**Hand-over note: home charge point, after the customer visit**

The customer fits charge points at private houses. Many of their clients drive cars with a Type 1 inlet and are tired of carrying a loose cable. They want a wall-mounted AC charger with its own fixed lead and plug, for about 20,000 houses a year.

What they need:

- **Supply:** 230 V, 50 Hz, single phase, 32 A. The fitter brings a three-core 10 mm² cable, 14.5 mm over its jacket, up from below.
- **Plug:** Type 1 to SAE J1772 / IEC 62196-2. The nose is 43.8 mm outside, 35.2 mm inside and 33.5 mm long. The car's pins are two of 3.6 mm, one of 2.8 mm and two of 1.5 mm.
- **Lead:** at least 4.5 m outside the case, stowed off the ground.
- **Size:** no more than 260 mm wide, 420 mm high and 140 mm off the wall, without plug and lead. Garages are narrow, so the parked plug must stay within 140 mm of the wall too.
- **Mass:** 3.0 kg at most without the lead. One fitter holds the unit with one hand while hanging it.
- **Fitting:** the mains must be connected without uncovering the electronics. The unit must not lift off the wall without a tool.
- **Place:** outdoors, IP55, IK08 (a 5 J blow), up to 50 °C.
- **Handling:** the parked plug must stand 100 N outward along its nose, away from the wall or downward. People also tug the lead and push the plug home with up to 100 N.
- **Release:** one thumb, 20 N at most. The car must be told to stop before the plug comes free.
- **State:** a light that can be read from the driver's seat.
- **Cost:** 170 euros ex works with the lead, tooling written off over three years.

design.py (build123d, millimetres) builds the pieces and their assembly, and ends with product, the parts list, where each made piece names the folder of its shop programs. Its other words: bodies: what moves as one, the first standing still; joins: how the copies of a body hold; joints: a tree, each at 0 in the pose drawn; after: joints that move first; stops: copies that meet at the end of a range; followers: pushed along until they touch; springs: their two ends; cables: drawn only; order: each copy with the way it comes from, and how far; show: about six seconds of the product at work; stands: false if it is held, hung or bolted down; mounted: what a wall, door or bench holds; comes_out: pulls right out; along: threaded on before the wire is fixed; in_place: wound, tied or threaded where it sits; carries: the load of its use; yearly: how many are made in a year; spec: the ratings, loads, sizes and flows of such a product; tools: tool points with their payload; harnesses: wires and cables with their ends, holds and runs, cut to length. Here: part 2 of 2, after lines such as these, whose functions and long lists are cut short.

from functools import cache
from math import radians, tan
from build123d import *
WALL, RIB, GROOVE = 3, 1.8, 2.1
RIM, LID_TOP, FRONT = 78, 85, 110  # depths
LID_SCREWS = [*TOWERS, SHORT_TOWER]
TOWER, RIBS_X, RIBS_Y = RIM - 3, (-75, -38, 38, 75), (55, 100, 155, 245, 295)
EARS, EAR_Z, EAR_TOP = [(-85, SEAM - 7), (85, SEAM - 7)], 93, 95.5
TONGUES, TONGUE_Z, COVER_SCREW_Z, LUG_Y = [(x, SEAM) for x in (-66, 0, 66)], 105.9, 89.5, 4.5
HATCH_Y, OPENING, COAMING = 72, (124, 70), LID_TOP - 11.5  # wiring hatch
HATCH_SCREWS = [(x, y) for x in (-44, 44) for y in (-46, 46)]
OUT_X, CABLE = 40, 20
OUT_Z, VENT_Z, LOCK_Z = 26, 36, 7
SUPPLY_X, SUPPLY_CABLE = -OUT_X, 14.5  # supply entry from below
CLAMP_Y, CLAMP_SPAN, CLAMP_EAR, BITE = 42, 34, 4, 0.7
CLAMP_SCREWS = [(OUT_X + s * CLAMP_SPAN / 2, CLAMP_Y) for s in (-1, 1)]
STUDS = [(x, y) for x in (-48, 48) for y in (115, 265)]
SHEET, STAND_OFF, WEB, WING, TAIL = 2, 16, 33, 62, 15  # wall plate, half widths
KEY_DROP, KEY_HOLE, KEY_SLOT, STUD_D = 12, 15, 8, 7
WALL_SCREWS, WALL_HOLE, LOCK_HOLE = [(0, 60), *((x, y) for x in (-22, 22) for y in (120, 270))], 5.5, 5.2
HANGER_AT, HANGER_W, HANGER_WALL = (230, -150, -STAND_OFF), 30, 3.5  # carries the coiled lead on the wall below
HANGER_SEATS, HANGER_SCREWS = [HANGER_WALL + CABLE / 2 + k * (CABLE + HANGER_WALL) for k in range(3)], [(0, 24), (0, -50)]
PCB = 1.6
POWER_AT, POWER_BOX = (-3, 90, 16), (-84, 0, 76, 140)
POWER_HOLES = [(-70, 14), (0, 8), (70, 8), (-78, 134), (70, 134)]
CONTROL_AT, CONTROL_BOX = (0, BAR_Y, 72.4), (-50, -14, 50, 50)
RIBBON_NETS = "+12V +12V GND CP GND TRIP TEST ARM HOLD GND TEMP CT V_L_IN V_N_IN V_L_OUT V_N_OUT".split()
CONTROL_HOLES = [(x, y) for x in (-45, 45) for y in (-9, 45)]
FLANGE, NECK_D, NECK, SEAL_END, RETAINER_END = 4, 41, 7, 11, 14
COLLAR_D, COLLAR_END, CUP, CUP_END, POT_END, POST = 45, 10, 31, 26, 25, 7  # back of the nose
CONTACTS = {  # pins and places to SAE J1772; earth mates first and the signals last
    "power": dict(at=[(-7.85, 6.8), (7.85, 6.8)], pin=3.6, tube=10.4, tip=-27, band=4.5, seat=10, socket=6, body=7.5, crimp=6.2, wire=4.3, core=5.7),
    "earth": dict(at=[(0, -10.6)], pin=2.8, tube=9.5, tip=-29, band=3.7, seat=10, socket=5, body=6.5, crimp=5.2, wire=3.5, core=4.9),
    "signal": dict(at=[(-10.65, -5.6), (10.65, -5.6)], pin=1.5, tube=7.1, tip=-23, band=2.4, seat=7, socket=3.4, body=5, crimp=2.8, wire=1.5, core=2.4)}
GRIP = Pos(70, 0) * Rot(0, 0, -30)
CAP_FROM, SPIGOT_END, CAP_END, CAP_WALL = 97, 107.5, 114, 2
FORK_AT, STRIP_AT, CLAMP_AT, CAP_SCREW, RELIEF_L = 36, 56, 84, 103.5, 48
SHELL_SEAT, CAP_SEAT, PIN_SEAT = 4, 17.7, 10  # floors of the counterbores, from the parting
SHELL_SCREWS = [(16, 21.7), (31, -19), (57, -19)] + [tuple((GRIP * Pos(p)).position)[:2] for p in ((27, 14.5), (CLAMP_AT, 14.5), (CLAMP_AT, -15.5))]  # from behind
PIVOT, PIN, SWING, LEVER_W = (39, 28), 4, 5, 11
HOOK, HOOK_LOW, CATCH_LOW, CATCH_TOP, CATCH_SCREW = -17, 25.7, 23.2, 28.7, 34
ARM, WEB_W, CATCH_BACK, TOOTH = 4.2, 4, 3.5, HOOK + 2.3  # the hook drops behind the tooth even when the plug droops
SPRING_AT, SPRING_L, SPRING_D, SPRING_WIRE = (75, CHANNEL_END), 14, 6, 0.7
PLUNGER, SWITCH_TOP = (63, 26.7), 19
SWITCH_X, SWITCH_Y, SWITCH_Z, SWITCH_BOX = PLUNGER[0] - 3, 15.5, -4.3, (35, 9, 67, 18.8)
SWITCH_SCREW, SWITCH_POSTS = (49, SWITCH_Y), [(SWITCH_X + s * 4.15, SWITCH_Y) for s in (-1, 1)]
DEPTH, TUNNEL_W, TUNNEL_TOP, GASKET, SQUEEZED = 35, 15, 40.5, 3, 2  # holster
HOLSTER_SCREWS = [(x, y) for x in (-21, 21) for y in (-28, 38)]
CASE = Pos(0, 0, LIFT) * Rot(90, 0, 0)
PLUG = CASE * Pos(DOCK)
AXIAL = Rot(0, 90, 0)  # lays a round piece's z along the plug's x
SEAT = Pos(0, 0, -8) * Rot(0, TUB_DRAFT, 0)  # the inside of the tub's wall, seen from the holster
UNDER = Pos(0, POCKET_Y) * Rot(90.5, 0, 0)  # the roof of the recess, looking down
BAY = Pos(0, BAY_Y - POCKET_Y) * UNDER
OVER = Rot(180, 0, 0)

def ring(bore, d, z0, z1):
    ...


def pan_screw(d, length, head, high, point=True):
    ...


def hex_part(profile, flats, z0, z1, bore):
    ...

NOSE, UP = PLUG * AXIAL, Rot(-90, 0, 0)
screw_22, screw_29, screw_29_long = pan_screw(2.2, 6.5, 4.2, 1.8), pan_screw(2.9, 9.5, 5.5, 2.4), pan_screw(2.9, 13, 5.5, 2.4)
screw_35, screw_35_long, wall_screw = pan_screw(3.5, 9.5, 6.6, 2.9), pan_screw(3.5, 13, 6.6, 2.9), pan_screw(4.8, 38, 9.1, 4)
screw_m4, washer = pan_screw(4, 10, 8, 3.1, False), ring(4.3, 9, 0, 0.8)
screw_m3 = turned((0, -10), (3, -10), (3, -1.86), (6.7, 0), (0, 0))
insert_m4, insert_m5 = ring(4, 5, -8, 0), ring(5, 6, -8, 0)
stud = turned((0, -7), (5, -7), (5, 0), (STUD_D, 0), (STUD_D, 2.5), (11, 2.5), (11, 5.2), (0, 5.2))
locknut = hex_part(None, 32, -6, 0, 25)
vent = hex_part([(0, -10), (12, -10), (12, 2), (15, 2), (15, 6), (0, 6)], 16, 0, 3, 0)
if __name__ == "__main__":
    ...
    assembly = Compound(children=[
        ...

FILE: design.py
        CASE * BAY * Pos(SUPPLY_X, OUT_Z, -WALL) * locknut,  # Gland nut-2
        CASE * BAY * Pos(0, VENT_Z) * vent,  # Vent-1
        CASE * BAY * Pos(0, VENT_Z, -WALL) * hex_part(None, 17, -5, 0, 12),  # Vent nut-1
        *[CASE * Pos(x, y, TOWER) * insert_m4 for x, y in LID_SCREWS],  # Lid insert
        *[CASE * Pos(x, y, TOWER + 0.6) * Torus(4.75, 0.75) for x, y in LID_SCREWS],  # Tower seal
        *[CASE * Pos(x, y, RIM) * washer for x, y in LID_SCREWS],  # Lid washer
        *[CASE * Pos(x, y, RIM + 0.8) * screw_m4 for x, y in LID_SCREWS],  # Lid screw
        *[CASE * Pos(x, y + HATCH_Y, LID_TOP) * insert_m4 for x, y in HATCH_SCREWS],  # Hatch insert
        *[CASE * Pos(x, y + HATCH_Y, LID_TOP + SQUEEZED + WALL) * pan_screw(4, 12, 8, 3.1, False) for x, y in HATCH_SCREWS],  # Hatch screw
        *[CASE * Pos(p) * OVER * insert_m5 for p in STUDS],  # Stud insert
        *[CASE * Pos(p) * OVER * stud for p in STUDS],  # Hanger stud
        CASE * BAY * Pos(0, LOCK_Z) * insert_m4,  # Lock insert-1
        CASE * BAY * Pos(0, LOCK_Z, SHEET + 0.1) * screw_m4,  # Lock screw-1
        *[CASE * Pos(x, y, SHEET - STAND_OFF) * wall_screw for x, y in WALL_SCREWS],  # Wall screw
        *[CASE * Pos(HANGER_AT) * Pos(x, y, HANGER_WALL) * wall_screw for x, y in HANGER_SCREWS],  # Cable hanger screw
        CASE * Pos(0, LUG_Y, COVER_SCREW_Z) * Rot(90, 0, 0) * ring(3, 4, -6, 0),  # Cover insert-1
        CASE * Pos(0, 0.45, COVER_SCREW_Z) * Rot(90, 0, 0) * screw_m3,  # Cover screw-1
        *[CASE * Pos(x, y, EAR_TOP) * screw_35 for x, y in EARS],  # Ear screw
        *[CASE * Pos(x, y, OUT_Z + CLAMP_EAR) * screw_35_long for x, y in CLAMP_SCREWS],  # Clamp screw
        *[NOSE * SEAT * Pos(x, y, WALL) * screw_35_long for x, y in HOLSTER_SCREWS],  # Holster screw
        NOSE * Pos(0, CATCH_SCREW, CATCH_BACK - DEPTH) * screw_29_long,  # Catch screw-1
        *[CASE * Pos(POWER_AT) * Pos(x, y, PCB) * screw_29 for x, y in POWER_HOLES],  # Power board screw
        *[CASE * Pos(CONTROL_AT) * Pos(p) * OVER * screw_29 for p in CONTROL_HOLES],  # Control board screw
        NOSE * Pos(0, 0, RETAINER_END) * screw_29,  # Retainer screw-1
        *[PLUG * Pos(x, y, -SHELL_SEAT) * OVER * screw_29_long for x, y in SHELL_SCREWS],  # Handle screw
        PLUG * Pos(*SWITCH_SCREW, SWITCH_Z + PCB) * screw_22,  # Switch board screw-1
        PLUG * GRIP * Pos(CAP_SCREW, 0, -CAP_SEAT) * OVER * screw_22,  # Cap screw-1
    ])


def at(frame, *point):
    return [round(v, 3) for v in (frame * Pos(*point)).position]


def way(frame, *vector):
    return [round(a - b, 4) for a, b in zip((frame * Pos(*vector)).position, frame.position)]


def copies(name, count):
    return [f"{name}-{k + 1}" for k in range(count)]


def put(name, source, travel, count=1):
    return {"put": [name] if name[0] == "@" else copies(name, count), "from": source, "travel": travel}


def made(material, finish, *names, **more):
    return {n: {"folder": n.lower().replace(" ", "_"), "material": material, "finish": finish, **more} for n in names}


def threaded(name, male, d, pitch, length, grams, material="PA6", finish="#303032 plastic"):
    return {"bought": name, "material": material, "finish": finish, "grams": grams, "threads": [{"male": male, "d": d, "pitch": pitch, "from": [0, 0, 0], "to": [0, 0, -length]}]}


def load(kind, k):
    """A contact takes its band and is crimped on its core on the bench, then is pushed through the seal into the nose."""
    socket, spring = (f"{kind.title()} {part}-{k + 1}" for part in ("contact", "band"))
    return {"group": f"{kind} {k + 1}", "steps": [{"put": [socket]}, {"put": [spring], "from": LEFT, "travel": 15}]}, put(f"@{kind} {k + 1}", RIGHT, 50)


def crimp(kind, k):
    """A core leaves its contact through the potting. The thin PP wire is doubled in its barrel."""
    return {"on": "Nose-1", "drawn": f"{kind.title()} contact-{k + 1}", "by": "crimp contact", "at": at(PLUG * AXIAL, *CONTACTS[kind]["at"][k], POT_END), "out": RIGHT}


CORES = [("CP", "CP", "AWG18 orange", 0.012), ("GND", "PE", "AWG10 green-yellow", 0), ("N_OUT", "N", "AWG8 blue", 32), ("L_OUT", "L", "AWG8 brown", 32)]
MAINS = [("L_IN", "brown", 32), ("N_IN", "blue", 32), ("GND", "green-yellow", 0)]
LOOP = [(-120, -80), (-150, -250), (-90, -390), (0, -420), (90, -390), (150, -250), (120, -80)]  # a turn of the 5 m lead, from its hanger
TURNS = [[at(CASE * Pos(HANGER_AT), x, y, z) for x, y in LOOP] for z in (*HANGER_SEATS, 80)]
LEFT, RIGHT, AHEAD, BEHIND, BELOW, ABOVE = [-1, 0, 0], [1, 0, 0], [0, -1, 0], [0, 1, 0], [0, 0, -1], [0, 0, 1]
DOWN, SIDE, ALONG_GRIP = way(CASE * UNDER, 0, 0, 1), way(PLUG * AXIAL * SEAT, 0, 0, 1), way(PLUG * GRIP, 1, 0, 0)
SWITCH = "sealed long-stroke microswitch IP67 with two posts, normally closed, 30 V 0.1 A, 13.3 x 6.5 x 5.4, opens at 0.8 of 3.3 travel"

product = {
    "name": "Wall-mounted AC vehicle charger, 7.4 kW",
    "yearly": 20000,
    "pieces": {
        **made("PC V0", "#2b2b2c plastic", "Tub", "Lid", "Hatch", "Holster"),
        **made("PC V0", "#333334 plastic", "Upper cover", "Lower cover"),
        **made("PC V0", "#454547 plastic", "Handle front", "Handle back", "Tail cap"),
        **made("PC", "#4df3f0 translucent plastic", "Light bar"),
        **made("PC", "clear", "Light pipe"),
        **made("PA6-GF30", "#454547 plastic", "Catch", "Cable clamp", "Cable hanger", "Latch lever"),
        **made("PA6-GF30 V0", "#454547 plastic", "Nose", "Retainer"),
        **made("silicone", "grey rubber", "Contact seal", "Face seal", "Plunger boot"),
        **made("cast polyurethane", "black plastic", "Potting"),
        **made("foam", "black rubber", "Lid gasket", "Hatch gasket", "Holster gasket"),  # closed-cell EPDM sponge
        **made("TPU", "#454547 plastic", "Bend relief"),
        **made("galvanised steel DX51D", "zinc steel", "Wall plate"),
        **made("copper ETP", "silver", "Power contact", "Earth contact", "Signal contact", set=True),
        **made("stainless steel 304", "stainless steel", "Latch spring"),
        **made("FR4", "green", "Power board", "Control board", "Switch board"),
        "Latch switch": {"bought": SWITCH, "material": "PBT-GF30", "finish": "black plastic", "grams": 0.7},
        "Switch plunger": {"bought": SWITCH, "material": "acetal (POM)", "finish": "white plastic", "grams": 0.05},
        "Pivot pin": {"bought": "binding post 4 x 20, head 5, tapped M2.5, with locking patch", "material": "stainless steel 304", "finish": "blackened steel", "grams": 1.9,
                      "threads": [{"male": False, "d": 2.5, "pitch": 0.45, "from": [0, 0, -PIN_SEAT], "to": [0, 0, 8 - PIN_SEAT]}]},
        "Tower seal": {"bought": "ORING 8x1.5", "material": "rubber EPDM", "finish": "black rubber"},
        **{f"{kind.title()} band": {"bought": f"louvre contact band for a {c['pin']} pin, silvered, {c['band']} x {c['seat']}", "material": "beryllium copper", "finish": "silver",
                                    "grams": round(0.004 * c["band"] * c["seat"], 2)}
           for kind, c in CONTACTS.items()},
        "Output gland": threaded("cable gland M25 x 1.5, IP68, wide range, cable 16 to 20.5", True, 25, 1.5, 11, 16),
        "Supply gland": threaded("cable gland M25 x 1.5, IP68, cable 11 to 17", True, 25, 1.5, 11, 18),
        "Gland nut": threaded("gland locknut M25 x 1.5", False, 25, 1.5, 6, 3),
        "Vent": threaded("membrane vent M12 x 1.5, IP68", True, 12, 1.5, 10, 2),
        "Vent nut": threaded("gland locknut M12 x 1.5", False, 12, 1.5, 5, 1),
        "Hanger stud": threaded("shoulder screw DIN 923 M5 x 2.5", True, 5, 0.8, 7, 3.5, "stainless steel 304", "stainless steel"),
        **{name: {"bought": size} for size, names in {
            "INSERT M3x6": ["Cover insert"], "INSERT M4x8": ["Lid insert", "Hatch insert", "Lock insert"], "INSERT M5x8": ["Stud insert"]}.items() for name in names},
        **{name: {"bought": size, "material": "stainless steel 304", "finish": "stainless steel"} for size, names in {
            "ISO7045 M4x10": ["Lid screw", "Lock screw"], "ISO7045 M4x12": ["Hatch screw"], "ISO7045 M2.5x6": ["Pivot screw"], "ISO7089 M4": ["Lid washer"], "ISO10642 M3x10": ["Cover screw"],
            "TAPPING 2.2x6.5": ["Switch board screw", "Cap screw"], "TAPPING 2.9x9.5": ["Power board screw", "Control board screw", "Retainer screw"],
            "TAPPING 2.9x13": ["Handle screw", "Catch screw"], "TAPPING 3.5x9.5": ["Ear screw"], "TAPPING 3.5x13": ["Clamp screw", "Holster screw"], "TAPPING 4.8x38": ["Wall screw", "Cable hanger screw"]}.items() for name in names}},
    "bodies": {
        "case": ["Tub-1"],
        "plug": ["Handle back-1", "Handle front-1", "Tail cap-1", "Bend relief-1", "Nose-1", "Contact seal-1", "Retainer-1", "Earth contact-1", *copies("Power contact", 2),
                 *copies("Signal contact", 2), "Latch spring-1", "Switch board-1", "Latch switch-1", "Pivot pin-1", "Pivot screw-1", "Cap screw-1", "Retainer screw-1", "Potting-1", "Face seal-1",
                 "Plunger boot-1", *copies("Handle screw", 6), "Switch board screw-1", *copies("Power band", 2), "Earth band-1", *copies("Signal band", 2)],
        "lever": ["Latch lever-1"],
        "plunger": ["Switch plunger-1"]},
    # The knurled inserts are set with heat, not pressed cold
    "joins": [*[[c, "Tub-1", "press"] for c in (*copies("Lid insert", 10), *copies("Stud insert", 4), "Lock insert-1")],
              *[[c, "Lid-1", "press"] for c in (*copies("Hatch insert", 4), "Cover insert-1")],
              ["Light bar-1", "Upper cover-1", "glue"], ["Light pipe-1", "Lid-1", "glue"], ["Hatch gasket-1", "Hatch-1", "glue"], ["Lower cover-1", "Upper cover-1", "snap"],
              ["Latch switch-1", "Switch board-1", "solder"], ["Face seal-1", "Nose-1", "press"],
              *[["Potting-1", c, "glue"] for c in ("Nose-1", "Earth contact-1", *copies("Power contact", 2), *copies("Signal contact", 2))],
              *[[f"{kind.title()} contact-{k + 1}", f"{kind.title()} band-{k + 1}", "stake"] for kind, c in CONTACTS.items() for k in range(len(c["at"]))]],
    "joints": [
        {"name": "undock", "type": "slide", "on": "case", "moves": "plug", "at": at(PLUG, 0, 0), "axis": RIGHT, "range": [0, 70], "comes_out": True, "after": {"latch": SWING}},
        {"name": "latch", "type": "hinge", "on": "plug", "moves": "lever", "at": at(PLUG, *PIVOT), "axis": BEHIND, "range": [0, SWING]},
        {"name": "switch", "type": "slide", "on": "plug", "moves": "plunger", "at": at(PLUG, *PLUNGER), "axis": BELOW, "range": [0, 3]}],
    "stops": [{"joint": "undock", "at": 0, "between": ["Nose-1", "Holster-1"]},
              *[{"joint": "latch", "at": a, "between": ["Latch lever-1", "Handle back-1"]} for a in (0, SWING)]],
    "followers": [{"joint": "switch", "between": ["Switch plunger-1", "Latch lever-1"], "toward": -1}],
    "springs": [{"copy": "Latch spring-1", "from": ["plug", at(PLUG, *SPRING_AT)], "to": ["lever", at(PLUG * Pos(SPRING_AT), 0, SPRING_L)]}],
    "order": [
        {"put": ["Tub-1"]}, put("Lid insert", AHEAD, 20, 10), put("Stud insert", BEHIND, 20, 4), put("Lock insert", DOWN, 45), put("Hanger stud", BEHIND, 20, 4),
        {"group": "holster", "steps": [{"put": ["Holster-1"]}, put("Catch", RIGHT, 45), put("Catch screw", RIGHT, 50), put("Holster gasket", SIDE, 20)]},
        {"put": ["@holster"], "path": [[-20, 0, 0], [0, -90, 0]]}, put("Holster screw", SIDE, 25, 4),
        put("Vent", DOWN, 45), {"put": ["Vent nut-1"], "path": [way(CASE * UNDER, 0, 0, -9), [0, -70, 0]]},
        put("Output gland", DOWN, 35), {"put": ["Gland nut-1"], "path": [way(CASE * UNDER, 0, 0, -10), [0, -85, 0]]},
        put("Supply gland", DOWN, 50), {"put": ["Gland nut-2"], "path": [way(CASE * UNDER, 0, 0, -10), [0, -85, 0]]},
        {"put": ["Power board-1"], "path": [[0, -4, 0], [0, 0, 95], [0, -80, 0]]}, put("Power board screw", AHEAD, 80, 5),
        {"group": "plug", "steps": [
            {"group": "nose", "steps": [{"put": ["Nose-1"]}, put("Face seal", LEFT, 45), put("Contact seal", RIGHT, 25),
                                        *(step for kind, c in CONTACTS.items() for k in range(len(c["at"])) for step in load(kind, k)),
                                        put("Retainer", RIGHT, 25), put("Retainer screw", RIGHT, 25), {"put": ["Potting-1"], "in_place": "poured"}]},
            {"group": "switch", "steps": [{"put": ["Switch board-1"]}, {"put": ["Latch switch-1", "Switch plunger-1"], "from": AHEAD, "travel": 15}, put("Plunger boot", ABOVE, 15)]},
            {"put": ["Handle back-1"]}, put("@switch", AHEAD, 30), put("Switch board screw", AHEAD, 30), put("@nose", AHEAD, 50),
            # Relief and cap are pushed together and threaded on the cable beforehand
            put("Handle front", AHEAD, 50), put("Handle screw", BEHIND, 40, 6), put("Bend relief", ALONG_GRIP, 20), put("Tail cap", ALONG_GRIP, 75), put("Cap screw", BEHIND, 20)]},
        # Spring, lever and pin go in on the bench, and the hook rides over the catch as the plug docks
        put("@plug", RIGHT, 50), put("Latch spring", ABOVE, 30), {"put": ["Latch lever-1"], "path": [[0, 0, 5.6], [28, 0, 0], [0, 0, 20]]}, put("Pivot pin", AHEAD, 40),
        put("Pivot screw", BEHIND, 20), put("Cable clamp", AHEAD, 70), put("Clamp screw", AHEAD, 70, 2),
        {"group": "lid", "steps": [{"put": ["Lid-1"]}, put("Cover insert", BELOW, 20), put("Hatch insert", AHEAD, 20, 4), put("Light pipe", AHEAD, 25), put("Lid gasket", BEHIND, 15),
                                   put("Tower seal", BEHIND, 15, 10), put("Control board", BEHIND, 20), put("Control board screw", BEHIND, 20, 4)]},
        put("@lid", AHEAD, 50), put("Lid washer", AHEAD, 30, 10), put("Lid screw", AHEAD, 35, 10),
        {"group": "upper cover", "steps": [{"put": ["Upper cover-1"]}, put("Light bar", BEHIND, 35)]},
        {"put": ["@upper cover"], "path": [[0, 0, 4], [0, -35, 0]]}, put("Ear screw", AHEAD, 30, 2),
        # On site: the case is hung on the plate and locked, and the supply is wired through the hatch
        {"group": "wall plate", "steps": [{"put": ["Wall plate-1"]}, put("Wall screw", AHEAD, 60, 5)]},
        {"put": ["@wall plate"], "path": [[0, 0, -KEY_DROP], [0, 40, 0]]}, put("Lock screw", DOWN, 45),
        {"group": "hatch", "steps": [{"put": ["Hatch-1"]}, put("Hatch gasket", BEHIND, 20)]}, put("@hatch", AHEAD, 40), put("Hatch screw", AHEAD, 30, 4),
        {"put": ["Lower cover-1"], "path": [[0, 0, -6], [0, -35, 0]]}, put("Cover screw", BELOW, 20), put("Cable hanger", AHEAD, 30), put("Cable hanger screw", AHEAD, 110, 2)],
    "harnesses": [
        {"name": "Charging cable", "after": "@signal 2",
         "ends": {"out": {"board": "Power board-1", "ref": "J2", "out": BELOW, "after": "@plug"}, "switch": {"board": "Switch board-1", "ref": "J1", "out": AHEAD},
                  "grip": {"body": "plug", "by": "strip", "at": at(PLUG * GRIP, STRIP_AT, 0), "along": way(PLUG * GRIP, -1, 0)},
                  # SAE J1772, facing the plug with its latch up: line and proximity on the left, neutral and pilot on the right
                  "L": crimp("power", 1), "N": crimp("power", 0), "PE": crimp("earth", 0), "PP": crimp("signal", 1), "CP": crimp("signal", 0)},
         "holds": {"clamp": {"by": "Cable clamp-1", "at": at(CASE, OUT_X, CLAMP_Y, OUT_Z), "along": BELOW},
                   "gland": {"by": "Output gland-1", "at": at(CASE * UNDER, OUT_X, OUT_Z, 20), "along": DOWN, "after": "@plug"},
                   **{f"turn {k}": {"by": "Cable hanger-1", "at": at(CASE * Pos(HANGER_AT), 0, 0, z), "along": LEFT, "after": "Cable hanger-1"} for k, z in enumerate(HANGER_SEATS, 1)},
                   "relief": {"by": "Bend relief-1", "at": at(PLUG * GRIP, CAP_END + RELIEF_L - 5, 0), "along": ALONG_GRIP},
                   "ribs": {"by": "Handle front-1", "at": at(PLUG * GRIP, CLAMP_AT, 0), "along": ALONG_GRIP},
                   "fork": {"at": at(PLUG * GRIP, FORK_AT, 0), "along": ALONG_GRIP}},
         "runs": [["out", 45, "clamp", 48, "gland", 1250, *TURNS[0][1:], "turn 1", 1150, *TURNS[1], "turn 2", 1150, *TURNS[2], "turn 3",
                   1450, *TURNS[3][:-1], at(CASE, 400, -40, 50), "relief", 73, "ribs", CLAMP_AT - STRIP_AT, "grip"],
                  {"via": ["grip", STRIP_AT - FORK_AT, "fork"], "cover": "shrink"},  # an adhesive-lined breakout boot seals the jacket's end
                  ["fork", 86, "L"], ["fork", 86, "N"], ["fork", 89, "PE"], ["fork", 84, "CP"], ["switch", 52, "PP"], ["switch", 46, "PE"]],
         "wires": [*([net, f"grip.{k}", f"{end}.1", f"{wire} flex", amps] for k, (net, end, wire, amps) in enumerate(CORES, 1)),
                   ["PP", "switch.1", "PP.1", "AWG22 white flex", 0.01], ["GND", "switch.2", "PE.1", "AWG22 green flex", 0.01]],
         "cables": [{"kind": "2x8.6+1x5.4+1x0.85 flexible EV cable", "d": CABLE, "from": "out", "to": "grip",
                     "cores": [[net, str(k), str(k), wire, amps] for k, (net, _, wire, amps) in enumerate(CORES, 1)]}]},
        {"name": "Supply", "after": "Lock screw-1",  # the installer's cable, which goes on down the wall
         "ends": {"in": {"board": "Power board-1", "ref": "J1", "out": BELOW},
                  "strip": {"by": "strip", "at": at(CASE * BAY, SUPPLY_X, OUT_Z, -14), "along": ABOVE},
                  "mains": {"by": "open", "at": at(CASE * BAY, SUPPLY_X, OUT_Z, 29), "out": ABOVE}},
         "holds": {"gland": {"by": "Supply gland-1", "at": at(CASE * BAY, SUPPLY_X, OUT_Z, 15), "along": DOWN}},
         "runs": [["mains", 14, "gland", 29, "strip"], ["strip", 43, "in"]],
         "wires": [[net, f"strip.{k}", f"in.{k}", f"10 mm2 {colour}", amps] for k, (net, colour, amps) in enumerate(MAINS, 1)],
         "cables": [{"kind": "3x10 cable", "d": SUPPLY_CABLE, "from": "mains", "to": "strip", "cores": [[net, str(k), str(k), colour, amps] for k, (net, colour, amps) in enumerate(MAINS, 1)]}]},
        {"name": "Ribbon", "after": "Power board screw-5",
         "ends": {"power": {"board": "Power board-1", "ref": "J3", "exit": ABOVE}, "control": {"board": "Control board-1", "ref": "J1", "exit": ABOVE}},
         "runs": [["power", 165, at(CASE, 0, 285, 45), "control"]],
         "cables": [{"kind": "ribbon 16-way", "from": "power", "to": "control", "cores": [[net, str(k), str(k), "grey", 0.15] for k, net in enumerate(RIBBON_NETS, 1)]}]}],
    "show": [{"light": True, "seconds": 0.8}, {"move": {"latch": SWING}, "seconds": 0.6}, {"move": {"undock": 70}, "seconds": 1.5}, {"move": {"latch": 0}, "seconds": 0.5},
             {"move": {"latch": SWING}, "seconds": 0.5}, {"move": {"undock": 0}, "seconds": 1.5}, {"move": {"latch": 0}, "seconds": 0.6}],
    "carries": [{"on": ["Handle front-1", "Handle back-1"], "newtons": 40}, {"on": ["Cable hanger-1"], "newtons": 40}],  # the hanging lead
    "stands": False,
    "mounted": ["Wall plate-1", *copies("Wall screw", 5), "Cable hanger-1", *copies("Cable hanger screw", 2)],
    "spec": {"volts": 230, "amps": 32, "hz": 50, "ka": 3, "watts_lost": 10, "cooling": "AN", "grams": 2600,  # without the cable
             "ip": "IP55",  # the handle drains; its crimps, jacket end, switch and board are each sealed
             "loads": [{"on": "Handle front-1", "newtons": 100, "way": pull} for pull in (RIGHT, AHEAD, BELOW)],
             "mates": [["Nose-1", "J1772 connector"], ["Tub-1", "gland hole M25", at(CASE * UNDER, OUT_X, OUT_Z), DOWN],
                       ["Tub-1", "gland hole M25", at(CASE * BAY, SUPPLY_X, OUT_Z), DOWN], ["Tub-1", "gland hole M12", at(CASE * BAY, 0, VENT_Z), DOWN]],
             "swap": {"pull": RIGHT, "grip": "Handle front-1", "release": "latch", "live": False, "tools": False},
             "work": [{"drive": "latch", "by": "finger", "out": "switch", "travel": 2, "newtons": 1}]}}
